Contract sprayers and larger farms need to treat fields that are too wet, steep or small for a tractor. They want a battery-powered spraying drone that two people can bring on a small trailer, set up beside the field and refill many times a day. It is sold through farm machinery dealers, who also repair it, so worn or broken pieces must be replaceable with ordinary workshop tools.

The drone follows the ground by itself and gives the pilot a view ahead. It is filled from either side. The tank must come out in the field without tools, for rinsing between products. The pilot must know how much liquid is left. Crop chemicals, dust, rain and a daily hosing down are normal.

It must take the battery that dealers already stock: 18 cells, 65 V, 40 Ah, 12.6 kg, 258 × 175 × 392 mm overall. The pack is lowered in upright on two side ribs, 22 and 16 mm wide, and plugs in at its head.

| Target | Value |
|---|---|
| Spray liquid carried | 50 litres |
| Spray flow, whole machine | at least 14 L/min |
| Drop size | adjustable from the ground in flight |
| Time in the air, full tank, spraying, a fifth of the charge kept | at least 8 min |
| Take-off mass | at most 120 kg |
| Packed for the trailer | at most 1.7 × 1.3 m in plan |
| Reading of liquid left | within 1 litre |
| Air temperature | 0 to 40 °C |
| Volume | 200 a year |
| Selling price without battery | about €25,000 |

# The design

**What a full tank asks of the rotors**

The 120 kg limit less 50 kg of liquid leaves 70 kg for the machine. My budget is 49.3 kg with the battery. Adding up pieces and wire points nearer 58 kg, so I check lift at 108 kg, or 265 N on each of four rotors.

Time in the air sets the rotor size. With 1.42 m propellers I estimate 185 A for 1020 N of lift. That is about 195 A at 1060 N, plus 17 A for spraying. Four fifths of 40 Ah at 212 A lasts 9.1 minutes. Propellers of 1.0 m have half the area and need 1.42 times the power, which leaves 6.5 minutes: too short. Six rotors of 1.16 m would match the area, but they add two arms, motors and controllers to a €25,000 machine. I take four, but losing one motor then brings the drone down. The flight controller must therefore keep it inside a fence cleared of people, with a margin for how far it travels while falling; that has to be worked out, and costs spraying beside paths; whether the buyer accepts that is still open.

Hover then needs about 15 × 265 / 255 = 15.6 N m, and a bought outrunner gives 17 N m continuously, so there is no gearbox. That leaves 9% on an estimate, so the motor's heat in a full hover at 40 °C must be measured. At 2400 rpm I expect 565 N and 34 N m against a 37 N m peak. Four such rotors lift 2260 N, 2.1 times the weight. I size the parts for that speed, but the motor controllers cap the rotors lower: I estimate blade flutter above 2750 rpm, and at 2750 / 1.2 = 2290 rpm they still lift 2060 N, 1.9 times the weight. Two 6004 bearings carry each shaft.

Each blade weighs an estimated 0.356 kg, centred 0.294 m out, so it pulls 0.356 × 251² × 0.294 = 6.6 kN. A 10 mm shoulder screw takes this in double shear between hub and strap: 3300 / 78.5 = 42 MPa, against about 620 at shear yield. The blade's nylon eye is weaker: 6600 / (26 × 10) = 25 MPa before its notch, and fatigue and creep there must be worked out before release. The blades are glass-filled nylon, moulded as a core and then a skin, so that no wall is thick enough to void. Laid-up carbon would be lighter, but 1600 blades a year by hand don't fit the price.

**Arms that must pass each other**

Open, the drone is over 3 m wide, so the arms fold. Folding them down fails: an arm is 764 mm long to its rotor, and the front hinges stand only about 590 mm above the ground. Folded flat beside the frame, an arm overshoots the opposite hinge, because the pins are 579 mm apart. Front and rear arms therefore need different heights. I slope the frame 19° to the rotor plane, which puts the front hinges 199 mm above the rear ones, measured square to that plane. Front arms fold back above the beams, rear arms forward below. The blades lie 35° off the arms, so the package is about 1.47 m wide and 1.1 m long. The rotor plane itself leans 7.5° forward, so the body rides level at that tilt in forward flight.

The rear arms fold first and open last, but the drone must also stand if someone forgets. Backward, the worst case is the front pair folded alone, with tank and battery out, since even the battery, at 245 mm, sits ahead of the weight. Measured from the middle of the frame, I estimate the weight at (11.8 × 311 + 13.2 × 723 − 15.8 × 56) / 40.8 = 302 mm to the rear, counting front arms, rear arms and the rest. The hoops carry the rear feet out to 358 mm; on feet ending at 294 mm it would tip on level ground. With the weight about 0.58 m up, the 56 mm allow a slope of 5.5°. Forward, the worst case is the rear pair folded alone, with tank and battery out: the weight lies about 341 mm to the front, and the front feet reach 415 mm, which allows 8°.

The frame is two 30 × 80 × 2 mm aluminium box beams and three extruded cross members. Closed boxes suit it because a rotor outside the beam twists it as well as bending it. The cable windows beside the forks weaken the box, and I want gauges there in the first static test.

At the root, full thrust gives 565 × 0.764 = 432 N m. The 50 × 2 mm carbon tube sees 375 N m where it leaves its sleeve, and with a section modulus of 3480 mm³ that is 108 MPa, which its maker must confirm for the drilled lay-up. If the 12 mm steel hinge pin carried the root moment alone, through bushes 52 mm apart, each would take 8.3 kN. The fork's cheeks, 77 mm apart, would answer with 5.6 kN, 12.5 mm from the bushes, and bend the pin with 5600 × 12.5 / 170 = 410 MPa. Heat-treated 42CrMo4, which yields near 900 MPa, can carry that, and the stop face takes a share, but the joint wants a load test.

Thrust doesn't fold the arm, but motor reaction does: 37 N m over the 80 mm between hinge and catch is 460 N. A sprung lever hooks behind the catch pin with a 6° wedge. It draws the sleeve onto its stop and holds while friction exceeds tan 6° = 0.105. A second hook on the same pin opens by a push where the lever opens by a pull, so one snag can't release both. A proximity switch reports the lock.

**A tank that is weighed and lifted out**

The tank drops between the beams and widens above them to hold about 51 litres. Its shoulders rest on four 50 kg load cells. A float would be cheaper, but it misreads whenever the drone tilts. At 2.1 g each cell sees about 29 kg if they share evenly. Rocking on two, it would put 58 kg on each, so the seats need shims, which aren't in the model yet. Two hand-drawn plungers keep the tank down. Their 6 mm pins stand in 8 mm eyes, so they don't carry weight and spoil the reading. One plug and two push-in hoses part by hand. There is a filler on each side.

Fixed nozzles would need changing to alter the drops, so I use two spinning discs, under the rear rotors where the wash carries the spray down. Two pumps, rated at 8 L/min each, feed them through hoses of 8 mm bore. Full flow at 15,000 rpm asks 0.133 kg/s × 67 m/s × 0.0425 m = 0.38 N m from a disc motor rated at 0.3. At full flow the disc can therefore run continuously at about 11,900 rpm, and at 15,000 rpm the pair passes only 16 × 0.3 / 0.38 = 12.6 L/min, under the 14 asked. That needs disc motors rated at 0.34 N m or more.

**Over 200 amps beside wet hoses**

The battery slides into two funnelled guides, whose unequal grooves match its ribs and refuse a reversed pack. It plugs down onto a gasketed box between tank and battery, where two copper bars share out the current. Leads of 10 mm² run inside beams and arms to a controller in each pod. The controllers are potted and bolted to a cast aluminium tub in the rotor wash. A sealed plastic pod would keep water out but hold the heat in. The nose carries only 12 V electronics, on one flat tray under a formed white cover, with camera and lidar below.

**Where the price allows a mould**

At 200 machines a year, tooling has to earn its place. Tubs, cowls, blades and leg clamps are needed four or eight times in each machine, which makes 800 or 1600 a year, and get dies. So do the filler collars and caps, whose seals need moulded faces. The tank is rotationally moulded and the nose covers thermoformed, both on low-pressure tools. Forks, sleeves and hubs are milled. Battery guides, stowage clips and the power box are printed in nylon, which needs no tool. The landing gear is bent 28 × 2 mm tube with cut rubber feet, so a dealer can replace one hoop.

Assembly starts with the power box on the middle cross member. Beams, forks and landing gear follow, then the arms with their pods, the nose and the leak-tested tank. Propellers, box lids, upper nose cover and battery come last. In service each pod's tub comes off downward after six screws; at the rear the four screws of the spray stalk come out first, and the hoses and the disc motor's cable are unplugged.

**Check against the brief**

- Liquid: not shown. About 51 litres inside the walls leave little air space, and 1% more shrinkage in moulding would take 1.5 litres, so the mould must be sized from a trial tank. The tank has no baffles, and slosh must be flown.
- Flow: 16 L/min by pump rating; to be tested through the hoses. Missed at the finest drops.
- Drop size: disc speed is adjustable; the drops are to be measured.
- Time in the air: 9.1 minutes estimated; to be flown, as is top rotor speed on a low battery.
- Take-off mass: 99 to 108 kg estimated; to be weighed.
- Packed size: met, 1.47 × 1.1 m against 1.7 × 1.3 m.
- Handling by two people: about 41 kg with tank and battery out, 20 kg each; to be tried.
- Liquid reading: to be tested, since hoses and cable also touch the tank.
- Battery fit (0.6 mm play on each rib), filling from both sides and tool-free tank removal: met, but the tank must be drawn back a little as it rises, because its level switch and lead reach under the rear edge of the nose cover.
- Ground following, view ahead, dust, rain, washing, chemicals and air from 0 to 40 °C: to be tested.
- Workshop repair: met for bolted pieces; an arm tube is bonded, and is replaced with its sleeve.
- Price: not costed; parts, tooling and labour must be added up.

Some weak spots remain. The balance on the ground rests on estimated weights, so the first machine must be stood on a slope in each folding order, with tank and battery in and out. The flutter speed is an estimate too, so the blades need a spin test to 2750 rpm before the first flight; if they prove less, the cap drops to that speed divided by 1.2. The sensor mount may ring near 27 Hz, and hover is 1600 / 60 = 26.7 Hz. The lower nose cover may ring at 18 Hz. Both must be stiffened clear of hover, which falls to 20 Hz as the tank empties. The M8 corner screws need their full 20 N m to hold hard yaw by friction, more than the usual 17 N m for class 70 stainless, so they must be class 80.

The fence is still missing, and nothing in the model stands for it. Next:

1. Spin the blades; this holds up the first flight, not the model.
2. Work out the fence's margin from top speed, height and the time the other rotors take to stop, and program it; this too holds up only flying.
3. Put the stronger disc motors, the shims for the tank's seats, the class 80 screws and the stiffer sensor mount and lower nose cover into the model.

design.py (build123d, millimetres) builds the pieces and their assembly, and ends with product, the parts list, where each made piece names the folder of its shop programs. Its other words: bodies: what moves as one, the first standing still; joins: how the copies of a body hold; joints: a tree, each at 0 in the pose drawn; stops: copies that meet at the end of a range; springs: their two ends; order: each copy with the way it comes from, and how far; show: about six seconds of the product at work; set: formed after fitting; limbs: a latch, tab or flap that bends as part of its piece; yearly: how many are made in a year; spec: the ratings, loads, sizes and flows of such a product; drives: what moves each axis; tools: tool points with their payload; balances: it walks, flies, swims or balances; harnesses: wires and cables with their ends, holds and runs, cut to length. Part 1 of 4:

FILE: design.py
"""Crop-spraying quadcopter, 50 litres. The nose points to -y; the aircraft's left is +x."""

import math
from collections import defaultdict
from contextlib import contextmanager
from functools import cache, partial

from build123d import *
from build123d.topology import topo_explore_connected_faces


X, Y, Z = Vector(1, 0, 0), Vector(0, 1, 0), Vector(0, 0, 1)
CUT = Mode.SUBTRACT
SIDES = {1: "left", -1: "right"}
PITCH = {3: 0.5, 4: 0.7, 5: 0.8, 6: 1, 8: 1.25, 10: 1.5, 12: 1.5, 16: 1.5, 24: 1.5}
CLEAR = {3: 3.4, 4: 4.5, 5: 5.5, 6: 6.6, 8: 9}  # ISO 273 medium
LEAD_IN = 0.5
RIVET_HOLE, RIVET_THREAD = 6, (-3.2, -7.7)  # M4 blind rivet nuts in the frame's thin walls
RIVET_ROOM = 16  # a rivet nut is 11 long before it is set
CLINCH_HOLE = {3: 4.2, 4: 5.4}  # self-clinching nuts in the nose tray

# Axes. The deck is the plane that hinges and rotors stand square to.
DECK_PITCH, DECK_Y, DECK_Z = 7.5, 15, 528
ROOT_X, ROOT_Y = 252, 318
ARM_LENGTH, ARM_SWEEP, ARM_DIHEDRAL = 764, 38, 1.2
FOLD = 90 + ARM_SWEEP
HINGE_OFFSET, BLADE_SPLAY = 36, 35

# Ladder frame
BEAM_IN, BEAM_W, BEAM_H, BEAM_WALL, BEAM_R, BEAM_SLOPE = 170, 30, 80, 2, 2.5, 19
BEAM_OUT = BEAM_IN + BEAM_W
CRUSH_D, CRUSH_L = 12, BEAM_W - BEAM_WALL  # sleeves round the bolts
MEMBER_W, MEMBER_H, MEMBER_WALL = 30, 60, 2
PORT_Z, PORT_BOSS, PORT_THREAD = 18, 12, 24  # screw ports of the cross members
MIDDLE_Y, MIDDLE_Z = 133, 504  # cross member between tank and battery
CABLE_SLOT_Y, CABLE_SLOT = 180, (84, 52, 12)
TANK_LEAD_AT = (181, -188, -BEAM_H / 2)  # the tank's cable leaves the left beam here; it drains the right one

# Corner fork and arm lock
FORK_H, FORK_GAP, FORK_BACK, STOP_X = 90, 64.2, BEAM_OUT - ROOT_X, -13
FORK_BOLTS = (-12, 70)
FORK_WINDOW_Y, FORK_WINDOW = 30, (60, 36, 11)
BUNG_X, BUNG_T, BUNG_GRIP, BUNG_HOLE, BUNG_HOLE_Y, BUNG_HOLE_Z = FORK_BACK + 4, 6, 0.4, 12.5, 20, -7
FORK_OUTLINE = [(FORK_BACK, -39, 1), (-28, -48, 12), (13, -33, 16), (41, 0, 16), (41, 46, 17), (-24, 57, 6), (-26, 80, 4), (FORK_BACK, 80, 1)]
FORK_POCKETS = [
    (22, [(-46, 0), (-22, 0), (4, 33), (2, 46), (-46, 53)]),
    (5, [(-47, -5), (-47, -24), (-18, -24), (-18, -5)]),
    (5, [(-14, -37), (9, -28), (18, -18), (-14, 0)]),
    (5, [(21, -15), (35, 2), (35, 13), (0, 18), (-11, 3)]),
]
MEMBER_Y, SOCKET_Y = (ROOT_Y - s for s in FORK_BOLTS)
ROOT_Z = (MEMBER_Y + SOCKET_Y) / 2 * math.tan(math.radians(BEAM_SLOPE))
BEAM_HALF = (MEMBER_Y + MEMBER_W / 2) / math.cos(math.radians(BEAM_SLOPE))
PIN_D, PIN_PLAY, PIN_HEAD, PIN_RELIEF = 12, 0.05, 6, 3
BUSH_D, BUSH_L, BUSH_FLANGE = 14, 12, 20
CATCH_Y, CATCH_D = -44, 8
PINS = {"Hinge pin": (PIN_D, 19, 10, 14), "Catch pin": (CATCH_D, 13, 6, 11)}  # shank, flats, thread, and its length under the fork
SENSOR_Y, SENSOR_REACH, SENSOR_PITCH = -32, 14.5, 0.5  # M5 x 0.5, 2 mm from the shut hook
NOSE_ROOM = (6, (-46, -19), 36)  # in the stop face, for the hooks: depth, from and to, height
SLEEVE_H, SLEEVE_W, SLEEVE_BLOCK, SLEEVE_END, SLEEVE_D, SLEEVE_WAY = 62, 60, 46, 100, 59, 44
SLEEVE_STEP, SLEEVE_LIP_D = 92, 56
TUBE_D, TUBE_WALL, TUBE_START, BOND_GAP, TUBE_SCREWS, TUBE_SCREW_SEAT = 50, 2, 20, 0.2, (62, 86), 29.1
LEVER_X, LEVER_SWING, LEVER_FLOOR, LEVER_LEDGE, LEVER_SHOULDER = 36, 15, -27.5, 14, 30
LEVER_T, LEVER_Z, SAFETY_T, SAFETY_Z, LEVER_SLOT = 12, -3, 9, 7.6, (-9.2, 12.3)
LEVER_LUG = (LEVER_SLOT[0] - 11.8, LEVER_SLOT[0] + LEVER_SHOULDER)
HOOK_REACH, HOOK_WEDGE, HOOK_NOSE, SAFETY_PLAY = 4.5, 6, 13, 0.4  # past the pin's middle; degrees; run of the 45 degree nose
SPRING_X, SPRING_FITTED = 21, 20.5
LOCK_SPRINGS = {"Lock spring": (8, 1.2, 9, 27.5), "Safety spring": (6, 0.8, 12, 27)}  # outside, wire, coils, free length: 45 N and 14 N

# Stowage clips and load brackets on the beams
CLIP_Y = {"upper": -115, "lower": -37}
CLIP_W, CLIP_WALL, CLIP_JAW, CLIP_FLANGE, CLIP_MOUTH, CLIP_SCREWS = 30, 3, 7.5, 4, (-25.5, 21), (40, 48)
CLIP_GIVE = 6  # degrees that the free jaw bends; it holds the tube with about 100 N
CELLS = [(-160, 630), (80, 582)]  # y and height of the tank's shoulders
CELL_X, CELL_H, CELL_D, CELL_BUTTON = 186, 13, 28, (16, 6)
SEAT_FLOOR, SEAT_CUP, SEAT_DEPTH = 4, 17.5, 5
SEAT_OUTLINE = [(-17, -38, 4), (31, -6, 8), (31, 6, 8), (-17, 38, 4)]  # from the belly's wall to the shoulder's
KEEPER_AT, KEEPER_W, KEEPER_FOOT, KEEPER_SCREWS = (202, -82, 607), 24, 5, 36
LUG_X, LUG_L, LUG_H, LUG_HOLE = (169, 181), 34, 35, 8  # the pin stands 1 mm clear all round, so the weighing is true
BRACKET_H, BRACKET_W, BRACKET_T, BRACKET_L, BRACKET_SCREW_Z, BRACKET_SCREWS = 40, 35, 4, 32, -30, (-9, 9)

# Motor pod, about the point where the rotor's axis meets the arm's
CLAMP_X, CLAMP_D, CLAMP_W, CLAMP_EAR, CLAMP_SLIT = (-130, -50), 58, 60, 10, 2
CLAMP_SCREWS, CLAMP_SCREW_Z = (-115, -99), -41
CLAMP_BORE, CLAMP_PEG_X, CLAMP_PEG_SEAT = TUBE_D + 0.1, -104, 29.3  # two screws enter the drilled tube, set the rotor upright and keep the pod on
PLATE_Z, PLATE_T, PLATE_R = 38, 8, 66
PLATE_TOP = PLATE_Z + PLATE_T
PLATE_SCREWS = [(x, y) for x in (-120, -60) for y in (-23, 23)]
POD_TAIL, POD_SEAM, POD_FLOOR, POD_WALL = -84, 28, -38, 2.5
TUB_ROWS = [(POD_FLOOR, 40, 41, 33), (-10, 5, 77, 38), (POD_SEAM, 4, 83, 40)]  # z, centre and radius of the round end, half width of the tail
COWL_ROWS = [(POD_SEAM, 4, 83, 40), (PLATE_TOP + POD_WALL, 2, 72, 35)]
COWL_SCREWS = [(x, y) for x in (-29, 29) for y in (-48, 48)]
TUB_GATE, COWL_GATE = (-90, 30), (0, 6)  # degrees round the seam, and width
SEAM_SCREWS, SEAM_SCREW_HOLE = [(-20, -74.5), (-20, 74.5)], (2.5, 12)
LOUVRE, LOUVRES = (7, 16, 3), [(x, y) for x in range(-26, 31, 14) for y in (-52, 52)]  # cool the controller
ESC_X, ESC_W, ESC_TOP = (-40, 50), 59, -2
ESC_SCREWS = [(x, y) for x in (-34, 44) for y in (-24, 24)]
ESC_SCREW_SEAT, TUB_SCREWS = POD_FLOOR + POD_WALL + 7, [(x, y) for x in (-31, 41) for y in (-13, 13)]
STALK_RING = [(29.5, 1), (29.5, 0), (30.7, 0, 0.6), (30.9, -3), (33, -3), (33.2, 0, 0.6), (34.2, 0), (34.2, 1)]  # round the stalk's foot
FUSE_AT, FUSE_SIZE = (16, -23), (20, 7, 13)
PHASE_Y, LIGHT_LEAD_X, ATOMIZER_LEAD_AT, ELBOW_X, ELBOW_Z, ELBOW_LEG = 24, -94, (60, 22), 66, 14, 15
LIGHT_X, LIGHT_TOP, LIGHT_SCREWS = (-135, -86), 71, [(-108, -18), (-108, 18)]
MOTOR_D, MOTOR_PCD, BELL_Z, BELL_TOP, SHAFT_D = 144, 60, 53, 100, 20
BEARING_D, BEARING_W, BEARING_Z = 42, 12, (50, 78)  # 6004
STATOR_R, STATOR_Z, SLOTS, MAGNETS = 66, (60, 85), 36, 42

# Propeller: about 255 N and 15 N m at 1600 rpm in a loaded hover; 565 N and 34 N m at 2400 rpm; capped at 2290 rpm
HUB_Z, HUB_T, HUB_L, HUB_W, STRAP_T = 106, 15, 134, 40, 8
BLADE_PIVOT, BLADE_BOLT, BLADE_ROOT_R, BLADE_ROOT_T, WASHER_D, WASHER_T = 50, 10, 19, 10, 34, 1
BLADE_SHOULDER, BLADE_SEAT, BLADE_BUSH = 25, BLADE_BOLT + 0.03, 12  # ISO 7379, in double shear between hub and strap
GRIP_PLAY, DISC_SPRING_SEAT, DISC_SPRING_SINK = 0.35, 20.5, 0.5  # the spring takes up the play, and goes flat as the strap touches
GRIP_GAP, DISC_SPRING_H = 2 * WASHER_T + BLADE_ROOT_T + GRIP_PLAY, DISC_SPRING_SINK + GRIP_PLAY
SHOULDER_SINK = BLADE_SHOULDER - GRIP_GAP - STRAP_T
HUB_POST = (19, BLADE_PIVOT - BLADE_ROOT_R - 0.2)  # the posts carry the strap and stop the folded blades
HUB_SCREWS = [(x, y) for x in (-25, 25) for y in (-13, 13)]
BLADE_ROWS = [  # distance from the pivot, chord, thickness, edge thickness, pitch angle, rise
    (20, 38, 10, 10, 0, 0), (40, 50, 10, 5, 8, 0), (70, 80, 10, 2, 17, 0), (110, 102, 10, 1.2, 21, 1), (170, 104, 9.8, 1, 20, 3),
    (250, 94, 9, 1, 18, 6), (340, 81, 7.8, 1, 16, 10), (430, 68, 6.5, 1, 14, 14), (520, 55, 5.2, 1, 12, 18),
    (590, 44, 4, 1, 11, 21), (635, 33, 3, 1, 10, 22), (661, 16, 1.8, 1, 10, 22)]
BLADE_CAMBER, GATE_FLAT = 0.04, 0.3
CORE_L, CORE_MARGIN, CORE_SHARE = 430, 4, 0.4  # its length, the wall ahead of it, and its share of the thickness
CORE_ENDS = [0.88, 0.72, 0.68, 0.66, 0.62, 0.58, 0.52, 0.5, 0.5, 0.5, 0.5]  # share of each row's chord
CORE_PEGS, CORE_PEG_D = [(30, -9), (30, 9), (140, 0), (140, 34), (280, 16), (410, 15)], 4

# Atomizer, down its stalk from the floor of the pod
STALK_X, STALK_LEAN, STALK_FOOT_SCREWS, STALK_FOOT_FLOOR = 5, 7, 32, 5
JOINT_Z, STALK_Z, ATOMIZER_Z, ATOMIZER_END, ATOMIZER_D, ATOMIZER_PCD = -27, -57, -142, -214, 56, 47
STALK_PROFILE = [(12, 0), (14, -64), (19, -80), (ATOMIZER_D / 2, -80), (ATOMIZER_D / 2, ATOMIZER_Z - STALK_Z)]
STALK_BORE, STALK_BORE_DEPTH, STALK_THREAD = 18, 55, 14
INLET_X, INLET_Z, ATOMIZER_SOCKET = 39, -138, (33, 22, -184)
DISC_D, DISC_Z, DISC_T, DISC_HUB, VANE_H, VANES, DISC_FLATS = 85, -232, 3, 14, 3, 12, (9, 6)
DISC_COVER_PROFILE = [(22, 0), (DISC_D / 2, 0), (DISC_D / 2, 2), (25, 8), (22, 8)]

# Landing gear: corners of the left hoop's centre line, front to rear
HOOP_D, HOOP_WALL, HOOP_BEND, HOOP_X, FOOT_H = 28, 2, 56, 238, 20
HOOP = [(156, -252, 598), (HOOP_X, -503, 190), (HOOP_X, -442, FOOT_H), (HOOP_X, -312, FOOT_H), (HOOP_X, -172, 153),
        (HOOP_X, 106, 153), (HOOP_X, 244, FOOT_H), (HOOP_X, 468, FOOT_H), (156, 238, 461)]
SOCKET_T, SOCKET_STEP, SOCKET_NECK, SOCKET_SEAT, SOCKET_END, SOCKET_D, SOCKET_BOLT, SOCKET_FLAT = 14, 69, 84, 82, 136, 40, 112, 19
BRACE_D, BRACE_WALL, BRACE_Z, BRACE_GAP = 25, 1.5, 118, 16
TEE_WALL, TEE_GAP, TEE_W, TEE_L, TEE_BOLT, TEE_BOSS, TEE_SCREWS = 3.5, 0.5, 46, 62, 50, 17, [(23, -21), (23, 21)]
FOOT_Y, FOOT_D, FOOT_L, FOOT_EAR, FOOT_SCREW_Z = (-385, 358), 38, 30, 6, 24  # it stands in any folding order

# Tank: convex lobes, each given by the corners of its left half and rounded by TANK_R
TANK_R, TANK_BLEND, TANK_WALL, TANK_FLOOR, TANK_FRONT = 10, 5, 3, 252, -206
CAP_X, CAP_Y, CAP_Z, CAP_TILT = 126, -35, 781, 11
CAP_SIZE, COLLAR_WALL, COLLAR_MOUTH = (160, 190, 38), (146, 176, 31), (120, 150, 24)
COLLAR_H, COLLAR_LIP, CAP_WALL, GASKET_T, CAP_RIM, CAP_TOP, CAP_DISH, DISH_D, STEM_D, FILLER_D = 16, 5, 3, 4, 18.5, 33, 18, 88, 22, 110
KNOB_TOP, GASKET_W, CAP_PANEL, CAP_PANEL_Y = 35, 6, (96, 20, 8), 60
LATCH_BAR, LATCH_T, LATCH_SCREWS, LATCH_RAMP = (138, 18), 4, (-5, 5), (7, 1.8)
LATCH_STOP_R, LATCH_STOP_D = 34, 4.4
STEM_GROOVE, STEM_SEAL_Z, VENT_AT, VENT_D = (19.1, 2.6), CAP_DISH - 2.7, (22, -22), 6
STEM_BORE, STEM_BORE_L, STEM_NECK_D, STEM_LEAD_IN = STEM_D + 0.3, 4.5, 26.5, (1.5, 20)  # the O-ring's lead-in to ISO 3601-2: length, degrees
SUMP_Y, SUMP_D, LEVEL_Z, LEVEL_D, LEVEL_GLAND = -128, 22.5, 317, 16, 10
MANIFOLD_W, MANIFOLD_Y, MANIFOLD_H = 60, (-150, -30), 40
PUMP_Y, PUMP_Z, PUMP_SCREWS, PUMP_INLET = -72, TANK_FLOOR - MANIFOLD_H / 2, (-34, 34), 20
PUMP_OUTLET = (48, PUMP_Y + 48, PUMP_Z - 17)
HOSE_D, HOSE_BORE = 12, 8
METER_INLET, METER_OUTLET, HOSE_ELBOW, HOSE_AIM = (22, MIDDLE_Y, 374), (45, MIDDLE_Y + 2, 403), (200, 150, 335), (262, 270, 445)


def deck_corner(x, y):
    """A corner under the sloping deck that carries a filler collar."""
    tilt = math.radians(CAP_TILT)
    return x, y, CAP_Z - (x - CAP_X) * math.tan(tilt) - TANK_R / math.cos(tilt)


TANK_LOBES = [
    [(118, TANK_FRONT + TANK_R, 655), (154, -160, 655), (154, 78, 655), (130, 103, 655), (118, TANK_FRONT + TANK_R, 305), (154, -160, 345), (154, 78, 430),
     (130, 103, 420), (128, 78, 378), (40, -155, TANK_FLOOR + TANK_R), (40, -108, TANK_FLOOR + TANK_R), (108, -100, 284)],
    [(170, -199, CELLS[0][1] + TANK_R), (222, -165, CELLS[0][1] + TANK_R), (222, 85, CELLS[0][1] + TANK_R), (175, 132, CELLS[0][1] + TANK_R),
     (170, -199, 690), (222, -165, 668), (222, 85, 662), (175, 132, 664), (192, -120, 716), (192, 40, 716), (90, -199, 730), (85, -135, 778), (90, 128, 735), (60, 70, 778)],
    [(218, 25, CELLS[1][1] + TANK_R), (218, 85, CELLS[1][1] + TANK_R), (174, 129, CELLS[1][1] + TANK_R), (218, -75, 652), (218, 85, 652), (174, 129, 652)],
    [*(deck_corner(x, y) for x, y in [(50, -124), (178, -124), (197, -105), (197, 35), (178, 54), (50, 54)]), (172, -122, 680), (188, -104, 680), (188, 32, 680), (172, 50, 680)],
]

# Battery and power box
BATTERY_W, BATTERY_Y, BATTERY_Z, BATTERY_RIB_Y, GUIDE_Z, GUIDE_T = 240, (202, 320), (266, 650), 261, (432, 520), 8
BATTERY_BASE = 16
BATTERY_RIBS, BATTERY_SHOULDER = {1: 22, -1: 16}, 56  # unlike ribs keep a reversed pack out
FUNNEL, FUNNEL_H, GUIDE_HEAD = 10, 22, 13
PLUNGER_SIZE, PLUNGER_THREAD, PLUNGER_D, PLUNGER_STROKE = 12, 20, 6, 6  # index plunger M12 x 1.5
PLUNGER_NUT = (18, 6)  # ISO 8675, in a hexagon pocket
PLUNGER_AT = (BATTERY_W / 2 + 1 + PLUNGER_THREAD, 303, 540)
GUIDE_FLANGE, GUIDE_SCREWS = (102, 150), [(x, z) for x in (110, 140) for z in (-10, 10)]
BOX_W, BOX_D, BOX_Z, BOX_WALL, BOX_GASKET_T, LID_GAP, LID_T = 148, 45, (-56, 100), 2, 3, 2, 3
BOX_SCREWS, LID_SCREWS = [(-45, 0), (45, 0)], [(x, z) for x in (-68, 0, 68) for z in (-50, 36, 94) if (x, z) != (0, 36)]
BAR_X, BAR_W, BAR_T, BAR_Y, BAR_Z = 14, 16, 5, 10, (-52, 94)
BAR_STUDS, BAR_FEED, BAR_TAP, BAR_FOOT = [22 - 12 * k for k in range(6)], 88, 68, -47
GROMMET_Y, GROMMETS = 22, {(1, -1): 16, (-1, -1): 4, (1, 1): -20, (-1, 1): -32}  # height of each arm's cable
SIGNAL_GROMMET, FEED_GROMMET, DATA_LEAD_AT = (35, 64), (35, 48), (-32, 28)
RISER_H, PARTITION_T = 8, 3  # a lead from the far bar starts on a riser and crosses the other pole above two partitions
POWER_BOARD, POWER_BOARD_Y, POWER_BOARD_Z, POWER_BOARD_HOLES = (124, 56), 23, 60, (116, 48)
SOCKET_H, CONTACT_Y, DATA_Y, METER_SCREWS = 20, (16, 19), (25, 28), [(-53, -8), (53, 8)]

# Nose: sizes on the tray count from the middle of the front cross member's top
SHELL_R, HOOD_WALL, CHIN_WALL, SHELL_SEAM, SEAM_GAP, HOOD_REAR, CHIN_REAR, BONNET_Z = 5, 2, 1.8, 645, 0.6, -215, -372, 74
CHIN_BLEND = 4  # in the corners of the camera's recess, which the hot sheet follows
TRAY_T, TRAY_SCREWS = 2, [(-140, 8), (-75, -8), (75, -8), (140, 8)]
TRAY_OUTLINE = [(-168, 110, 6), (-168, -70, 6), (-94, -130, 6), (94, -130, 6), (168, -70, 6), (168, 110, 6)]
TRAY_WINDOWS = [(46, -24, 28, 14), (-96, -24, 20, 14), (-120, -62, 36, 22), (120, -62, 36, 22)]
CHIN_SCREWS = [(x, y) for x in (-28, 28) for y in (-108, -58)]
POSTS, POST_D, POST_THREAD = [(-150, -29), (150, -29), (-152, 98), (152, 98)], 16, 12
HUB_BOARD, HUB_BOARD_Y, HUB_BOARD_HOLES, SPACER_H, BOARD_T = (150, 72), -80, (142, 64), 8, 1.6
CASE_SIZE, CASE_H, CASE_PORT_Z = (162, 82), 34, 22  # the signal hub's sealed case
CASE_CORNERS = [(sx * (CASE_SIZE[0] + 1) / 2, sy * (CASE_SIZE[1] + 1) / 2) for sx in (-1, 1) for sy in (-1, 1)]
CASE_SCREWS = CASE_CORNERS + [(0, sy * (CASE_SIZE[1] + 4) / 2) for sy in (-1, 1)]
CASE_PORTS = {  # lead: grommet, its seat, place along the wall, way out
    **{lead: ("Lead grommet", 8, x, Y) for lead, x in [("Radio", -38), ("Lidar computer", -20), ("Flight controller", 12), ("RTK receiver", 28), ("Camera", 46)]},
    "left": ("Cable grommet", 10, 16, X), "right": ("Cable grommet", 10, 16, -X), "Trunk": ("Trunk grommet", 12, -12, -X)}
CONTROLLER_AT, CONTROLLER_SCREWS, DAMPER_H = (0, 72), (110, 48), 8
MODULES = {"Lidar computer": (0, 4, 76, 44, 26), "Radio": (-106, 56, 52, 44, 18), "RTK receiver": (106, 56, 52, 44, 18)}  # x, y, size
RTK_AT, AERIAL_AT = (160, 56), (150, -62)
MOUNT_W, MOUNT_T, MOUNT_SCREWS = 84, 8, [(x, y) for x in (-32, 32) for y in (-8, 8)]
SHELF_Z, SHELF_T, LIDAR_TOP, LIDAR_Y = -88, 4, -124, -135
LIDAR_SIZE, LIDAR_SCREWS = (61, 91, 65), [(x, y) for x in (-16, 16) for y in (-100, -68)]
CAMERA_AT, CAMERA_SCREWS = (0, -122, -36), [(-36, -124), (36, -124)]

DECK = Pos(0, DECK_Y, DECK_Z) * Rot(DECK_PITCH, 0, 0)
BEAM = DECK * Rot(-BEAM_SLOPE, 0, 0)
MEMBERS = {"front": DECK * Pos(0, -MEMBER_Y, ROOT_Z), "middle": Pos(0, MIDDLE_Y, MIDDLE_Z), "rear": DECK * Pos(0, MEMBER_Y, -ROOT_Z)}
NOSE = MEMBERS["front"] * Pos(0, 0, MEMBER_H / 2)
POWER_BOX = MEMBERS["middle"] * Pos(0, MEMBER_W / 2, 0)
ARM_IN_FORK = Rot(0, 0, -ARM_SWEEP)
TUBE_IN_ARM = Rot(0, -ARM_DIHEDRAL, 0)


def spot(place, *point):
    """A point given in a place's own coordinates."""
    return (place * Pos(*point)).position


def aim(place, way):
    """A direction given in a place's own coordinates."""
    return spot(place, *way) - place.position


def on_tray(x, y, z):
    return tuple(spot(NOSE, x, y, z))


HOOD_LOBES = [
    [(86, -486, 640), (192, -428, 640), (217, -380, 640), (222, -190, 640), (84, -482, 660), (189, -425, 664), (213, -378, 664), (217, -190, 672),
     *(on_tray(x, y, BONNET_Z - SHELL_R) for x, y in [(72, -122), (160, -76), (186, -30), (190, 140)])],
    [(64, -450, 664), (128, -370, 674), (136, -192, 690), (48, -384, 718), (100, -300, 714), (54, -310, 731), (58, -262, 736), (60, -192, 736)],
]
CHIN_MIDDLE = [(70, -483, 652), (70, -480, 626), on_tray(70, -136, SHELL_R), on_tray(70, -14, SHELL_R), (70, -343, 652)]
CHIN_CHEEK = [(50, -482, 650), (86, -487, 650), (192, -429, 650), (217, -380, 650), (219, -340, 650), (50, -340, 650), (54, -478, 626), (84, -483, 626), (62, -452, 545), (130, -434, 547),
              (187, -415, 560), (210, -378, 545), (211, -340, 540), (66, -378, 514), (84, -378, 514), (66, -340, 510)]
BUMP_Y, BUMP_ROWS = -285, [(42, 674), (14, 699), (10, 718)]


# ---- Features that many pieces share ----

def facing(at, way):
    """A place at a point, with its z along a direction."""
    return Plane(origin=at, z_dir=way).location


def grid(width, length):
    return [(sx * width / 2, sy * length / 2) for sx in (-1, 1) for sy in (-1, 1)]


def circle_of(diameter, count, start=45):
    return [tuple(Vector(diameter / 2, 0).rotate(Axis.Z, start + 360 * k / count))[:2] for k in range(count)]


def rounded_corner(before, corner, after, radius):
    """Start, middle and end of the arc that rounds a corner."""
    a, b = (before - corner).normalized(), (after - corner).normalized()
    half = math.radians(a.get_angle(b)) / 2
    reach = radius / math.tan(half)
    return corner + a * reach, corner + (a + b).normalized() * (radius / math.sin(half) - radius), corner + b * reach


def outline(corners, radius=0):
    """A face through corners (x, y) or (x, y, radius)."""
    points = [Vector(*c[:2]) for c in corners]
    radii = [c[2] if len(c) > 2 else radius for c in corners]
    arcs = [rounded_corner(points[k - 1], p, points[(k + 1) % len(points)], r) if r else (p,) for k, (p, r) in enumerate(zip(points, radii))]
    edges = []
    for last, arc in zip(arcs[-1:] + arcs, arcs):
        edges.append(Edge.make_line(last[-1], arc[0]))
        if len(arc) > 1:
            edges.append(Edge.make_three_point_arc(*arc))
    return Face(Wire(edges))


def oblong(width, length, radius, x=0, y=0):
    return outline([(x + sx * width / 2, y + sy * length / 2) for sx, sy in [(-1, -1), (1, -1), (1, 1), (-1, 1)]], radius)


def hexagon(flats):
    return outline(circle_of(flats / math.cos(math.radians(30)), 6, 0))


def prism(face, start, end, plane=Plane.XY, mode=Mode.ADD):
    """Extrudes a face between two distances from a plane."""
    extrude(plane.offset(start) * face, amount=end - start, dir=plane.z_dir, mode=mode)


def block(xs, ys, zs, mode=Mode.ADD):
    with Locations((sum(xs) / 2, sum(ys) / 2, sum(zs) / 2)):
        Box(*(abs(b - a) for a, b in (xs, ys, zs)), mode=mode)


def across(width):
    return -width / 2, width / 2


def cylinder(at, way, diameter, length):
    return Solid.make_cylinder(diameter / 2, length, Plane(origin=at, z_dir=way))


def cone(at, way, first, last, length):
    return Solid.make_cone(first / 2, last / 2, length, Plane(origin=at, z_dir=way))


def boss(at, way, diameter, length):
    add(cylinder(at, way, diameter, length))


def hole(at, way, diameter, depth, lead_in=False):
    add(cylinder(at, way, diameter, depth), mode=CUT)
    if lead_in:
        add(cone(at, way, diameter + 2 * LEAD_IN, diameter, LEAD_IN), mode=CUT)


def tapped(at, way, size, depth):
    """A blind thread, drilled three pitches deeper."""
    hole(at, way, size, depth)
    hole(at, way, round(size - PITCH[size], 1), depth + 3 * PITCH[size])


def turned(profile, mode=Mode.ADD):
    """Revolves corners (r, z) about z."""
    revolve(Plane.XZ * outline(profile), Axis.Z, mode=mode)


def drafted(size, z0, z1, inset=0, draft=1.5):
    """A rounded block (width, length, radius) that narrows from z0 to z1."""
    width, length, radius = size
    steps = [(z0, inset), (z1, inset + abs(z1 - z0) * math.tan(math.radians(draft)))]
    return Solid.make_loft([Pos(0, 0, z) * oblong(width - 2 * i, length - 2 * i, radius - i).outer_wire() for z, i in steps], True)


def lobe(corners, radius):
    """The convex body round these corners, grown by a radius."""
    return ConvexPolyhedron(corners, mode=Mode.PRIVATE).solid().clean().offset_3d(None, radius, kind=Kind.ARC)


def sided(point, side):
    return side * point[0], *point[1:]


def both_sides(corners):
    return [sided(c, side) for c in corners for side in SIDES]


def handed(part, side, plane=Plane.YZ):
    return part if side > 0 else mirror(part, plane)


# ---- Frame ----

def clip_place(which):
    """Middle of a stowage clip's flange, on the left beam."""
    return DECK * Pos(BEAM_OUT, CLIP_Y[which], -CLIP_Y[which] * math.tan(math.radians(BEAM_SLOPE)))


def bracket_place(y, shoulder):
    return Pos(BEAM_OUT + BRACKET_T, y, shoulder - SEAT_FLOOR - CELL_H)


def beam_threads(side=1):
    """Mouth and direction of the rivet nuts for the clips, the brackets and the tank's keeper."""
    flank = [spot(clip_place(which), 0, y, z) for which in CLIP_Y for y, z in grid(*CLIP_SCREWS)]
    flank += [spot(bracket_place(*cell), -BRACKET_T, y, BRACKET_SCREW_Z) for cell in CELLS for y in BRACKET_SCREWS]
    top = [spot(keeper_place(1), 0, y, 0) for y in across(KEEPER_SCREWS)]
    return [(sided(tuple(spot(BEAM.inverse(), *at)), side), way) for mouths, way in ((flank, X * -side), (top, -Z)) for at in mouths]


def make_side_beam(side):
    inside = BEAM.inverse()
    mitre = BEAM_H * math.tan(math.radians(BEAM_SLOPE))
    with BuildPart() as beam:
        middle = BEAM_IN + BEAM_W / 2
        prism(oblong(BEAM_W, BEAM_H, BEAM_R, middle), -400, 400, Plane.XZ)
        prism(oblong(BEAM_W - 2 * BEAM_WALL, BEAM_H - 2 * BEAM_WALL, BEAM_R - BEAM_WALL, middle), -400, 400, Plane.XZ, CUT)
        prism(outline([(e * BEAM_HALF - s * mitre, s * BEAM_H) for e, s in [(-1, -1), (1, -1), (1, 1), (-1, 1)]]), 0, 300, Plane.YZ, Mode.INTERSECT)
        bolts = [spot(DECK, BEAM_OUT, e * y, z - e * ROOT_Z) for e in (-1, 1) for y in (MEMBER_Y, SOCKET_Y) for z in (-PORT_Z, PORT_Z)]
        for at in bolts + [(BEAM_OUT, MIDDLE_Y, MIDDLE_Z + z) for z in (-PORT_Z, PORT_Z)]:
            hole(spot(inside, *at), -X, CLEAR[8], BEAM_W)
            hole(spot(inside, *at), -X, CRUSH_D + 0.1, BEAM_WALL)
        # Cable ways to the forks and from the power box
        for end in (-1, 1):
            window = oblong(*FORK_WINDOW, end * (ROOT_Y - FORK_WINDOW_Y), -end * ROOT_Z).rotate(Axis.Z, BEAM_SLOPE)
            prism(window, middle, BEAM_OUT, Plane.YZ, CUT)
        prism(oblong(*CABLE_SLOT, CABLE_SLOT_Y), BEAM_IN, middle, Plane.YZ, CUT)
        hole(TANK_LEAD_AT, Z, 10, BEAM_WALL)
        for at, way in beam_threads():
            hole(at, way, RIVET_HOLE, BEAM_WALL, True)
    return handed(beam.part, side)


def member_section():
    with BuildSketch() as section:
        RectangleRounded(MEMBER_W, MEMBER_H, 3)
        RectangleRounded(MEMBER_W - 2 * MEMBER_WALL, MEMBER_H - 2 * MEMBER_WALL, 1, mode=CUT)
        with Locations((0, -PORT_Z), (0, PORT_Z)):
            Rectangle(MEMBER_W, MEMBER_WALL)
            Circle(PORT_BOSS / 2)
            Circle(6.8 / 2, mode=CUT)
    return section.face()


def member_threads(which):
    """Mouth and direction of each rivet nut in a cross member's walls."""
    top, face = MEMBER_H / 2, MEMBER_W / 2
    return {
        "front": [((*at, top), -Z) for at in TRAY_SCREWS] + [((*at, -top), Z) for at in MOUNT_SCREWS],
        "middle": [((x, face, z), -Y) for x, z in BOX_SCREWS] + [((*at, -top), Z) for at in METER_SCREWS],
        "rear": [((s * x, -face, z), Y) for x, z in GUIDE_SCREWS for s in SIDES]}[which]


def rivet_depth(way):
    """Behind the narrow faces the screw ports are drilled back, to let the unset nut in."""
    return RIVET_ROOM if way.Z else MEMBER_WALL


def make_cross_member(which):
    section = member_section()
    with BuildPart() as member:
        prism(section, -BEAM_IN, BEAM_IN, Plane.YZ)
        for side, z in grid(2, 2 * PORT_Z):
            hole((side * BEAM_IN, 0, z), X * -side, 8, PORT_THREAD)
        for at, way in member_threads(which):
            hole(at, way, RIVET_HOLE, rivet_depth(way), True)
    return member.part


def make_corner_fork():
    with BuildPart() as fork:
        prism(outline(FORK_OUTLINE), *across(FORK_H))
        with Locations(ARM_IN_FORK):
            block((STOP_X, 80), across(200), across(FORK_GAP), CUT)
        depth, (y0, y1), height = NOSE_ROOM
        prism(oblong(y1 - y0, height, 10.5, (y0 + y1) / 2), STOP_X - depth, STOP_X, Plane(ARM_IN_FORK * Plane.YZ.location), CUT)
        for side in (-1, 1):
            top = side * FORK_H / 2
            hole(spot(ARM_IN_FORK, 0, HINGE_OFFSET, top), Z * -side, PIN_D, FORK_H / 2, True)
            hole(spot(ARM_IN_FORK, 0, CATCH_Y, top), Z * -side, CATCH_D, FORK_H / 2, True)
            for depth, corners in FORK_POCKETS:
                prism(outline(corners, 4.5), top - side * depth, top, mode=CUT)
            # Bolts to the beam, cable window and sensor thread
            hole((FORK_BACK, FORK_BOLTS[0], side * PORT_Z), X, CLEAR[8], 12)
            hole((FORK_BACK + 12, FORK_BOLTS[0], side * PORT_Z), X, 14, 30)
            tapped((FORK_BACK, FORK_BOLTS[1], side * PORT_Z), X, 8, 18)
        prism(oblong(*FORK_WINDOW, FORK_WINDOW_Y), FORK_BACK, 30, Plane.YZ, CUT)
        hole((FORK_BACK, SENSOR_Y, 0), X, 5, 16)
    return fork.part


def make_cable_bung():
    """Shuts the fork's window and grips the arm's cable ahead of the hinge, low enough for the hose to cross it."""
    with BuildPart() as bung:
        with BuildSketch():
            RectangleRounded(*(size + BUNG_GRIP for size in FORK_WINDOW))
            with Locations((BUNG_HOLE_Y - FORK_WINDOW_Y, BUNG_HOLE_Z)):
                Circle(BUNG_HOLE / 2, mode=CUT)
        extrude(amount=BUNG_T)
    return bung.part


def clip_ring(which):
    """Sense, x and z of the folded tube in a clip: the front arm lies above the beam, the rear arm below."""
    up = 1 if which == "upper" else -1
    pin = spot(ARM_IN_FORK, 0, HINGE_OFFSET, 0)
    along = ROOT_Y - pin.Y + up * CLIP_Y[which]
    z = up * ROOT_Z + along * math.tan(math.radians(ARM_DIHEDRAL)) + CLIP_Y[which] * math.tan(math.radians(BEAM_SLOPE))
    return up, pin.X + HINGE_OFFSET - FORK_BACK, z


def make_stowage_clip(which, side):
    """The tube slides in along the stiff jaw and snaps behind the free one."""
    up, x, z = clip_ring(which)
    shelf, barb = (z + up * gap for gap in CLIP_MOUTH)
    strut = outline([(0, up * -18), (10, up * -18, 8), (x + 2, z - up * 28), (x - 20, z - up * 3), (x - 46, z - up * 3, 14), (8, up * 30, 8), (0, up * 30)])
    with BuildPart() as clip:
        prism(strut, *across(CLIP_W), Plane.XZ)
        pocket = Face(strut.outer_wire().offset_2d(-CLIP_WALL))
        for face in (-1, 1):
            prism(pocket, face, face * CLIP_W / 2, Plane.XZ, CUT)
        boss((x, -CLIP_W / 2, z), Y, TUBE_D + 2 * CLIP_JAW, CLIP_W)
        way = Y.rotate(Axis.X, up * ARM_DIHEDRAL)
        hole(Vector(x, 0, z) - way * CLIP_W, way, TUBE_D + 0.1, 2 * CLIP_W)
        prism(outline([(x, shelf), (x + 9, shelf), (x + 40, z - up * 34), (x + 40, z + up * 34), (x + 16, barb), (x, barb)]), *across(CLIP_W), Plane.XZ, CUT)
        prism(oblong(CLIP_SCREWS[0] + 12, CLIP_SCREWS[1] + 12, 5), 0, CLIP_FLANGE, Plane.YZ)
        for at in grid(*CLIP_SCREWS):
            hole((0, *at), X, CLEAR[4], CLIP_FLANGE)
    return handed(clip.part, side)


def make_load_bracket():
    with BuildPart() as bracket:
        block((-BRACKET_T, 0), across(BRACKET_L), (-BRACKET_H, 0))
        block((-BRACKET_W, 0), across(BRACKET_L), (-BRACKET_T, 0))
        hole((CELL_X - BEAM_OUT - BRACKET_T, 0, 0), -Z, 4, BRACKET_T)
        for y in BRACKET_SCREWS:
            hole((0, y, BRACKET_SCREW_Z), -X, CLEAR[4], BRACKET_T)
    return bracket.part


# ---- Arm ----

def make_root_sleeve(hand):
    half, (low, high) = SLEEVE_W / 2, LEVER_SLOT
    along, down = aim(TUBE_IN_ARM, X), aim(TUBE_IN_ARM, -Z)
    with BuildPart() as sleeve:
        prism(outline([(STOP_X, -half), (60, -half), (60, half), (22, half, 10), (-12.5, 64.5, 12), (-12.5, 27), (STOP_X, 22)]), *across(SLEEVE_H))
        prism(outline([(4, 0), (4, -half), (12, -half, 9), (24, -half - 8, 10), (26, CATCH_Y - 9, 9), (60, CATCH_Y - 9), (60, 0)]), *LEVER_LUG)
        with Locations(TUBE_IN_ARM):
            block((SLEEVE_BLOCK, 80), across(200), across(100), CUT)
        boss(along * SLEEVE_BLOCK, along, SLEEVE_D, SLEEVE_STEP - SLEEVE_BLOCK)
        boss(along * SLEEVE_STEP, along, SLEEVE_LIP_D, SLEEVE_END - SLEEVE_STEP)
        hole(along * SLEEVE_END, -along, TUBE_D + BOND_GAP, SLEEVE_END - TUBE_START, True)
        hole(along * TUBE_START, -along, SLEEVE_WAY, 40)
        # Slot for the lock lever and the safety hook, deeper where they swing in
        block((-20, 110), (-70, LEVER_FLOOR), LEVER_SLOT, CUT)
        prism(oblong(40, high - low, 5.5, LEVER_LEDGE - 16, (low + high) / 2), 18, 40, Plane.XZ, CUT)
        hole((LEVER_X, CATCH_Y, 0), Z, 8.05, LEVER_SHOULDER)
        hole((LEVER_X, CATCH_Y, 0), -Z, 6, LEVER_SHOULDER)
        for side in (-1, 1):
            hole((0, HINGE_OFFSET, side * SLEEVE_H / 2), Z * -side, BUSH_D, SLEEVE_H / 2, True)
        for x in TUBE_SCREWS:
            seat = spot(TUBE_IN_ARM, x, 0, TUBE_SCREW_SEAT)
            hole(seat, -down, 9, 2)
            hole(seat, down, 4, 6)
    return handed(sleeve.part, hand, Plane.XZ)


def pin_tip(thread):
    """Diameter of the thread's relief, and radius and depth of the centre hole."""
    return thread - 1.5 * PITCH[thread], thread / 8, thread / 8 / math.tan(math.radians(30))


def make_pin(name):
    shank, flats, thread, length = PINS[name]
    r, (neck, mouth, centre) = (shank - PIN_PLAY) / 2, pin_tip(thread)
    start, tip = 1 - FORK_H, -FORK_H - length
    shoulder = start + PIN_RELIEF
    with BuildPart() as pin:
        with BuildSketch():
            RegularPolygon(flats / 2, 6, major_radius=False)
        extrude(amount=PIN_HEAD)
        turned([(0, 0), (r, 0), (r, shoulder + 0.5), (r - 0.5, shoulder), (neck / 2, shoulder), (neck / 2, start), (thread / 2, start),
                (thread / 2, tip + LEAD_IN), (thread / 2 - LEAD_IN, tip), (mouth, tip), (0, tip + centre)])
    return pin.part


def hook_corners(wedge, play, throat):
    """A hook behind the catch pin, from its throat round the nose to its back. The nose lets it latch as the arm swings open."""
    def face(y):
        return -LEVER_X - play - (CATCH_D - PIN_PLAY) / 2 / math.cos(math.radians(wedge)) + y * math.tan(math.radians(wedge))
    tip, back = face(-HOOK_REACH) - 1.4, Vector(LEVER_LEDGE - LEVER_X, LEVER_FLOOR - CATCH_Y).rotate(Axis.Z, LEVER_SWING).Y
    return [(-31, throat, 3.2), (face(throat), throat, 3.2), (face(-HOOK_REACH), -HOOK_REACH, 0.8), (tip, -HOOK_REACH, 0.8),
            (tip - HOOK_NOSE, HOOK_NOSE - HOOK_REACH, 2), (-46, 14.5, 4), (-35, 14.5, 6), (-28, back, 6)]


def make_lock_lever():
    """The spring drives the hook's self-locking wedge in until the sleeve is tight on its stop; over 2 degrees are left for wear."""
    hook = hook_corners(HOOK_WEDGE, 0, 6.2)
    with BuildPart() as lever:
        prism(outline([*hook, (30, hook[-1][1], 40), (60, 13.4, 40), (128, 12, 2), (128, 5, 2), (70, 3, 40), (10, -9, 20), (-24, -9, 4)]), *across(LEVER_T))
        hole((0, 0, LEVER_T / 2), -Z, 8.05, LEVER_T, True)
        hole((SPRING_X - LEVER_X, LEVER_FLOOR - CATCH_Y - SPRING_FITTED, 0), Y, LOCK_SPRINGS["Lock spring"][0] + 1, 20)
    return lever.part


def make_safety_hook():
    """A second hook on the same pin. Its pad is pressed in where the lever is pulled out, so no snag opens both."""
    hook = hook_corners(0, SAFETY_PLAY, (CATCH_D - PIN_PLAY) / 2)
    heel = [(4, hook[-1][1], 6), (11, 16.3, 1.5), (15, 16.3, 1.5)]
    with BuildPart() as safety:
        prism(outline([*hook, *heel, (8, -9, 7), (-9, -9, 4), (-12, -18, 2), (-28, -18, 2), (-28, -8)]), *across(SAFETY_T))
        hole((0, 0, SAFETY_T / 2), -Z, 8.05, SAFETY_T, True)
        hole((SPRING_X - LEVER_X, LEVER_FLOOR - CATCH_Y - SPRING_FITTED, 0), Y, LOCK_SPRINGS["Safety spring"][0] + 1, 20)
    return safety.part


def make_lock_spring(name):
    outside, wire, *_ = LOCK_SPRINGS[name]
    return make_ring(outside, outside - 2 * wire, SPRING_FITTED)


# ---- Motor pod ----

def clamp_section():
    half = CLAMP_W / 2
    with BuildSketch() as section:
        Circle(CLAMP_D / 2)
        for s in (-1, 1):
            add(outline([(s * 26, 6), (s * half, 17, 6), (s * half, PLATE_Z, 1), (s * 17, PLATE_Z, 1), (s * 17, 10)]))
        add(oblong(2 * CLAMP_EAR, 26, 2, 0, -38))
        Rectangle(2 * CLAMP_PEG_SEAT, 9)
        Circle(CLAMP_BORE / 2 - 0.4, mode=CUT)
    return section.face()


def make_motor_clamp():
    section = clamp_section()
    with BuildPart() as clamp:
        prism(section, *CLAMP_X, Plane.YZ)
        hole((CLAMP_X[0], 0, 0), X, CLAMP_BORE, CLAMP_X[1] - CLAMP_X[0], True)
        hole((CLAMP_PEG_X, -CLAMP_PEG_SEAT, 0), Y, 4, 2 * CLAMP_PEG_SEAT)
        block(CLAMP_X, across(CLAMP_SLIT), (-60, 0), CUT)
        prism(outline([(-94, -55), (-84, -31, 6), (-40, -31), (-40, -55)]), *across(30), Plane.XZ, CUT)
        prism(outline([(-120, -55), (-131, -31), (-131, -55)]), *across(30), Plane.XZ, CUT)
        for x in CLAMP_SCREWS:
            hole((x, 0, CLAMP_SCREW_Z), Y, CLEAR[5], CLAMP_EAR)
            hole((x, 0, CLAMP_SCREW_Z), -Y, 5, CLAMP_EAR)
        for at in PLATE_SCREWS:
            tapped((*at, PLATE_Z), -Z, 5, 14.5)
    return clamp.part


def plate_blank():
    with BuildSketch() as blank:
        Circle(PLATE_R)
        add(oblong(-CLAMP_X[0], CLAMP_W, 3, CLAMP_X[0] / 2))
        fillet(blank.vertices().filter_by(lambda v: -PLATE_R < v.X < -40), 14)
        with Locations((45, 0), (-43, 0), (0, -44), (0, -6)):
            Circle(13, mode=CUT)
        with Locations((0, PHASE_Y)):
            SlotOverall(28, 15, mode=CUT)
    return blank.face()


def make_motor_plate():
    blank = plate_blank()
    with BuildPart() as plate:
        prism(blank, PLATE_Z, PLATE_TOP)
        for at in PLATE_SCREWS:
            hole((*at, PLATE_TOP), -Z, CLEAR[5], PLATE_T)
            hole((*at, PLATE_TOP), -Z, 9.5, 5)
        for at in circle_of(MOTOR_PCD, 4):
            hole((*at, PLATE_TOP), -Z, CLEAR[6], PLATE_T)
        for at in ESC_SCREWS + COWL_SCREWS + LIGHT_SCREWS:
            hole((*at, PLATE_TOP), -Z, 4, PLATE_T)
        hole((LIGHT_LEAD_X, 0, PLATE_TOP), -Z, 9, PLATE_T)
    return plate.part

def pod_body(rows, inset=0, tail=POD_TAIL):
    """Round under the motor and tapering to the arm; the tail's end leans for draft."""
    sections = []
    for z, centre, radius, half in rows:
        middle, corner = Vector(centre, 0, z), Vector(tail + abs(z - POD_SEAM) / 50, half - inset, z)
        turn = math.degrees(math.acos((radius - inset) / (corner - middle).length))
        touch = middle + (corner - middle).normalized().rotate(Axis.Z, -turn) * (radius - inset)
        other_corner, other_touch = (Vector(p.X, -p.Y, z) for p in (corner, touch))
        sections.append(Wire([Edge.make_line(other_corner, other_touch), Edge.make_three_point_arc(other_touch, middle + X * (radius - inset), touch),
                              Edge.make_line(touch, corner), Edge.make_line(corner, other_corner)]))
    return Solid.make_loft(sections, True)


def gate_relief(angle, width, rows, depth):
    """A notch in one half's rim for the gate scar of the other."""
    _, centre, radius, _ = COWL_ROWS[0]
    return Pos(centre, 0, POD_SEAM) * Rot(0, 0, angle) * Pos(radius - 4, 0) * drafted((10, width + 2, 1), 0, depth, draft=10) & pod_body(rows)


def tub_room():
    floor, knee, seam = TUB_ROWS
    bosses = [cone((*at, POD_SEAM), -Z, 7, 9, 48) for at in SEAM_SCREWS]
    return pod_body([(floor[0] + POD_WALL, *floor[1:]), (knee[0] + 1, *knee[1:]), seam], POD_WALL, POD_TAIL - 0.5) - bosses + gate_relief(*COWL_GATE, TUB_ROWS, -0.4)


def controller_threads():
    """In its base, for the tub and the stalk."""
    return TUB_SCREWS + [(STALK_X + x, y) for x, y in grid(STALK_FOOT_SCREWS, STALK_FOOT_SCREWS)]


def tub_body():
    return pod_body(TUB_ROWS) + Pos(STALK_X, 0, POD_FLOOR) * Solid.revolve(Plane.XZ * outline(STALK_RING), 360, Axis.Z)


def tub_holes():
    """Louvres, screws of the controller and the stalk, the atomizer's lead and its hose; the spare ones drain the front pods."""
    louvres = [Pos(at) * drafted(LOUVRE, TUB_ROWS[1][0], POD_FLOOR, draft=3) & pod_body(TUB_ROWS) for at in LOUVRES]
    bores = [*((at, CLEAR[4]) for at in controller_threads()), (ATOMIZER_LEAD_AT, 10), ((ELBOW_X, 0), 16.5)]
    return louvres + [cone((*at, POD_FLOOR), Z, d, d + 0.5, POD_WALL) for at, d in bores]


def make_pod_tub():
    """The controller's heat sink: screwed to its base on thermal paste, it stands in the rotor's wash."""
    with BuildPart() as tub:
        add(tub_body())
        add([tub_room(), *tub_holes()], mode=CUT)
        for at in SEAM_SCREWS:
            hole((*at, POD_SEAM), -Z, *SEAM_SCREW_HOLE)
    return tub.part


def cowl_room():
    seam, top = COWL_ROWS
    wells = [cone((*at, POD_SEAM), Z, 12, 13, 20) for at in SEAM_SCREWS]
    return pod_body([seam, (PLATE_TOP, top[1], top[2] + 1, top[3])], POD_WALL, POD_TAIL - 0.5) - wells + gate_relief(*TUB_GATE, COWL_ROWS, 0.4)


def cowl_holes():
    """The motor's base, the screws, a notch for each screw at the seam, and a ring of vents in the slope."""
    holes = [cylinder((*at, PLATE_TOP), Z, d, POD_WALL) for at, d in [((0, 0), 90), *((at, CLEAR[4]) for at in COWL_SCREWS)]]
    for x, y in SEAM_SCREWS:
        holes += [cone((x, y, POD_SEAM), Z, CLEAR[3], CLEAR[3] + 0.2, POD_WALL), Pos(x, y + math.copysign(3.5, y)) * drafted((7, 14, 3.4), PLATE_TOP + POD_WALL, POD_SEAM + POD_WALL, -0.4)]
    return holes + [cone((x + 3, y, POD_SEAM + 1), Z, 3, 3.6, 18) for x, y in circle_of(154, 24, 7.5) if x > -25]


def make_pod_cowl():
    with BuildPart() as cowl:
        add(pod_body(COWL_ROWS))
        add([cowl_room(), *cowl_holes()], mode=CUT)
    return cowl.part


# ---- Propeller ----

def make_propeller_hub():
    with BuildPart() as hub:
        with BuildSketch():
            SlotOverall(HUB_L, HUB_W)
        extrude(amount=HUB_T)
        for side in (-1, 1):
            block([side * x for x in HUB_POST], across(HUB_W), (HUB_T, HUB_T + GRIP_GAP))
            hole((side * BLADE_PIVOT, 0, 0), Z, 8, HUB_T)
            hole((side * BLADE_PIVOT, 0, HUB_T), -Z, BLADE_SEAT, SHOULDER_SINK, True)
        hole((0, 0, 0), Z, SHAFT_D, HUB_T, True)
        for at in HUB_SCREWS:
            hole((*at, 0), Z, CLEAR[5], HUB_T + GRIP_GAP)
    return hub.part


def strap_blank():
    with BuildSketch() as blank:
        SlotOverall(HUB_L, HUB_W - 2)
        SlotOverall(36, 14, mode=CUT)
    return blank.face()


def make_hub_strap():
    blank = strap_blank()
    with BuildPart() as strap:
        prism(blank, 0, STRAP_T)
        for x in (-BLADE_PIVOT, BLADE_PIVOT):
            hole((x, 0, 0), Z, BLADE_BOLT + 0.05, STRAP_T)
            hole((x, 0, 0), Z, DISC_SPRING_SEAT, DISC_SPRING_SINK)
        for at in HUB_SCREWS:
            hole((*at, 0), Z, CLEAR[5], STRAP_T)
    return strap.part


def make_blade_washer():
    return make_ring(WASHER_D, BLADE_BOLT + 0.3, WASHER_T)


def on_blade(row, u, side):
    """A point of the upper (1) or lower (-1) skin, a share u of the chord behind the leading edge."""
    x, chord, thick, edge, pitch, rise = row
    arch = 3.08 * math.sqrt(u * (1 - u) ** 3)
    camber = BLADE_CAMBER * chord * (1 - edge / thick) * 6 * u * (1 - u)
    return Vector(x, chord * (0.5 - u), camber + side * (edge + (thick - edge) * arch) / 2).rotate(Axis.X, pitch) + Z * rise


def aerofoil(point, start=0, end=1):
    """The wire round a section's points (share of the chord, side); the leading edge lies toward +y."""
    along = [0, 0.15, 0.35, 0.6, 0.8, 1]
    upper, lower = ([point(start + (end - start) * t * (0.3 + 0.7 * t), side) for t in along] for side in (1, -1))
    return Wire([Edge.make_spline(upper, parameters=along), Edge.make_line(upper[-1], lower[-1]), Edge.make_spline(lower, parameters=along), Edge.make_line(lower[0], upper[0])])


def blade_body(sections, radius, thickness):
    with BuildPart() as blade:
        add(Solid.make_loft(sections))
        block((0, BLADE_ROWS[0][0]), across(2 * radius), across(thickness))
        Cylinder(radius, thickness)
        block((-radius, GATE_FLAT - radius), across(radius), across(thickness), CUT)
        Hole(BLADE_BUSH / 2)
    return blade.part


@cache
def whole_blade():
    """A cambered aerofoil, solid and nearly a tenth of its chord thick, so that it diverges in twist only at 4000 rpm."""
    return blade_body([aerofoil(partial(on_blade, row)) for row in BLADE_ROWS], BLADE_ROOT_R, BLADE_ROOT_T)


def on_core(row, u, side):
    middle = on_blade(row, u, 0)
    return middle + Z * side * CORE_SHARE * (on_blade(row, u, 1) - middle).length


@cache
def bare_core():
    ends = [1 - CORE_MARGIN / BLADE_ROWS[0][1], *CORE_ENDS]
    sections = [aerofoil(partial(on_core, row), CORE_MARGIN / row[1], end) for row, end in zip(BLADE_ROWS, ends)]
    return blade_body(sections, BLADE_ROOT_R - CORE_MARGIN, CORE_SHARE * BLADE_ROOT_T).split(Plane.YZ.offset(CORE_L), Keep.BOTTOM)


def core_pegs():
    return [cylinder((*at, -40), Z, CORE_PEG_D, 80) for at in CORE_PEGS]


def make_blade_core(hand):
    """The blade's first shot, so that no wall is thick enough to void. Its pegs centre it in the second mould."""
    bare, whole = bare_core(), whole_blade()
    with BuildPart() as core:
        add(bare)
        add([peg & whole for peg in core_pegs()])
    return handed(core.part, hand, Plane.XZ)


def make_blade(hand):
    """The second shot, fused over the core."""
    bare, whole = bare_core(), whole_blade()
    with BuildPart() as blade:
        add(whole)
        add(bare, mode=CUT)
        add(core_pegs(), mode=CUT)
    return handed(blade.part, hand, Plane.XZ)


# ---- Atomizer ----

def make_stalk_foot():
    down = -Z.rotate(Axis.Y, STALK_LEAN)
    with BuildPart() as foot:
        boss((0, 0, 0), -Z, 60, 7)
        add(cone(down * 4, down, 32, 26, -JOINT_Z - 4))
        hole(down * -JOINT_Z, -down, 8.4, STALK_FOOT_FLOOR)
        prism(hexagon(13.3), JOINT_Z + STALK_FOOT_FLOOR, 2, Plane(Rot(0, STALK_LEAN, 0)), CUT)  # holds the joint's nut
        for at in grid(STALK_FOOT_SCREWS, STALK_FOOT_SCREWS):
            hole((*at, 0), -Z, CLEAR[4], 7)
    return foot.part


def make_stalk():
    end = STALK_PROFILE[-1][1]
    with BuildPart() as stalk:
        turned([(0, 0), *STALK_PROFILE, (0, end)])
        tapped((0, 0, 0), -Z, 8, STALK_THREAD)
        hole((0, 0, end), Z, STALK_BORE, STALK_BORE_DEPTH)
        for at in circle_of(ATOMIZER_PCD, 4):
            hole((*at, end), Z, CLEAR[3], 5)
    return stalk.part


def make_spray_disc():
    with BuildPart() as disc:
        boss((0, 0, 0), Z, DISC_D, DISC_T)
        boss((0, 0, 0), Z, 16, DISC_HUB)
        with BuildSketch(Plane.XY.offset(DISC_T)):  # radial channels between vanes
            with PolarLocations(32, VANES):
                SlotOverall(19, 2.5)
        extrude(amount=VANE_H)
        with BuildSketch():
            SlotOverall(*(size + 0.1 for size in DISC_FLATS))
        extrude(amount=DISC_HUB, mode=CUT)
    return disc.part


def make_disc_cover():
    with BuildPart() as cover:
        turned(DISC_COVER_PROFILE)
    return cover.part


# ---- Landing gear ----

def leg_axis(end):
    """Top and direction of the left hoop's front (-1) or rear (1) leg."""
    top, knee = (Vector(p) for p in HOOP[::-end][:2])
    return top, (knee - top).normalized()


def socket_place(end):
    top, way = leg_axis(end)
    return Pos(0, top.Y, top.Z) * Rot(math.degrees(math.atan2(way.Y, -way.Z)), 0, 0)


def make_leg_socket(end, side):
    inside = socket_place(end).inverse()
    top, way = spot(inside, *leg_axis(end)[0]), aim(inside, leg_axis(end)[1])
    low, high = (spot(inside * DECK, BEAM_IN, end * SOCKET_Y, z - end * ROOT_Z) for z in (-PORT_Z, PORT_Z))
    y0, y1, half = min(low.Y, high.Y) - 12, max(low.Y, high.Y) + 12, SOCKET_D / 2 + 1
    crown = [(y, high.Z + 12 - (y - high.Y) * (high.Y - low.Y) / (high.Z - low.Z), 9) for y in (y1, y0)]
    with BuildPart() as socket:
        prism(outline([(-half, -SOCKET_STEP), (half, -SOCKET_STEP), (half, 6 - SOCKET_STEP, 9), (y1, low.Z - 8, 12), *crown]), BEAM_IN - SOCKET_T, BEAM_IN, Plane.YZ)
        block((BEAM_IN - half, BEAM_IN + half + 2), (-half, half), (-100, -SOCKET_STEP))
        hole(top + way * SOCKET_NECK, way, 100, 40)
        boss(top + way * SOCKET_NECK, way, SOCKET_D, SOCKET_END - SOCKET_NECK)
        hole(top + way * SOCKET_END, -way, HOOP_D + 0.2, SOCKET_END - SOCKET_SEAT, True)
        for face in (-1, 1):
            hole(top + way * SOCKET_BOLT, Y * face, CLEAR[5], SOCKET_FLAT)
            hole(top + way * SOCKET_BOLT + Y * face * SOCKET_FLAT, Y * face, 11, 2)
        for at in (low, high):
            hole(at, -X, CLEAR[8], SOCKET_T)
    return handed(socket.part, side)


def hoop_corners(side):
    ends = [top + way * SOCKET_SEAT for top, way in map(leg_axis, (-1, 1))]
    return [Vector(sided(tuple(p), side)) for p in (ends[0], *HOOP[1:-1], ends[1])]


def leg_bolt(end):
    top, way = leg_axis(end)
    return top + way * SOCKET_BOLT, aim(socket_place(end), Y * end)


def make_landing_hoop(side):
    corners = hoop_corners(1)
    with BuildPart() as hoop:
        with BuildLine() as path:
            last = corners[0]
            for three in zip(corners, corners[1:], corners[2:]):
                arc = rounded_corner(*three, HOOP_BEND)
                Line(last, arc[0])
                ThreePointArc(*arc)
                last = arc[2]
            Line(last, corners[-1])
        with BuildSketch(Plane(origin=corners[0], z_dir=corners[1] - corners[0])):
            Circle(HOOP_D / 2)
            Circle(HOOP_D / 2 - HOOP_WALL, mode=CUT)
        sweep(path=path.line)
        for at, way in map(leg_bolt, (-1, 1)):
            hole(at - way * HOOP_D, way, CLEAR[5], 2 * HOOP_D)
    return handed(hoop.part, side)


def make_cross_brace():
    half = HOOP_X - BRACE_GAP
    with BuildPart() as brace:
        boss((-half, 0, 0), X, BRACE_D, 2 * half)
        hole((-half, 0, 0), X, BRACE_D - 2 * BRACE_WALL, 2 * half)
        for side in SIDES:
            hole((side * (HOOP_X - TEE_BOLT), 0, BRACE_D / 2), -Z, CLEAR[4], BRACE_D)
    return brace.part
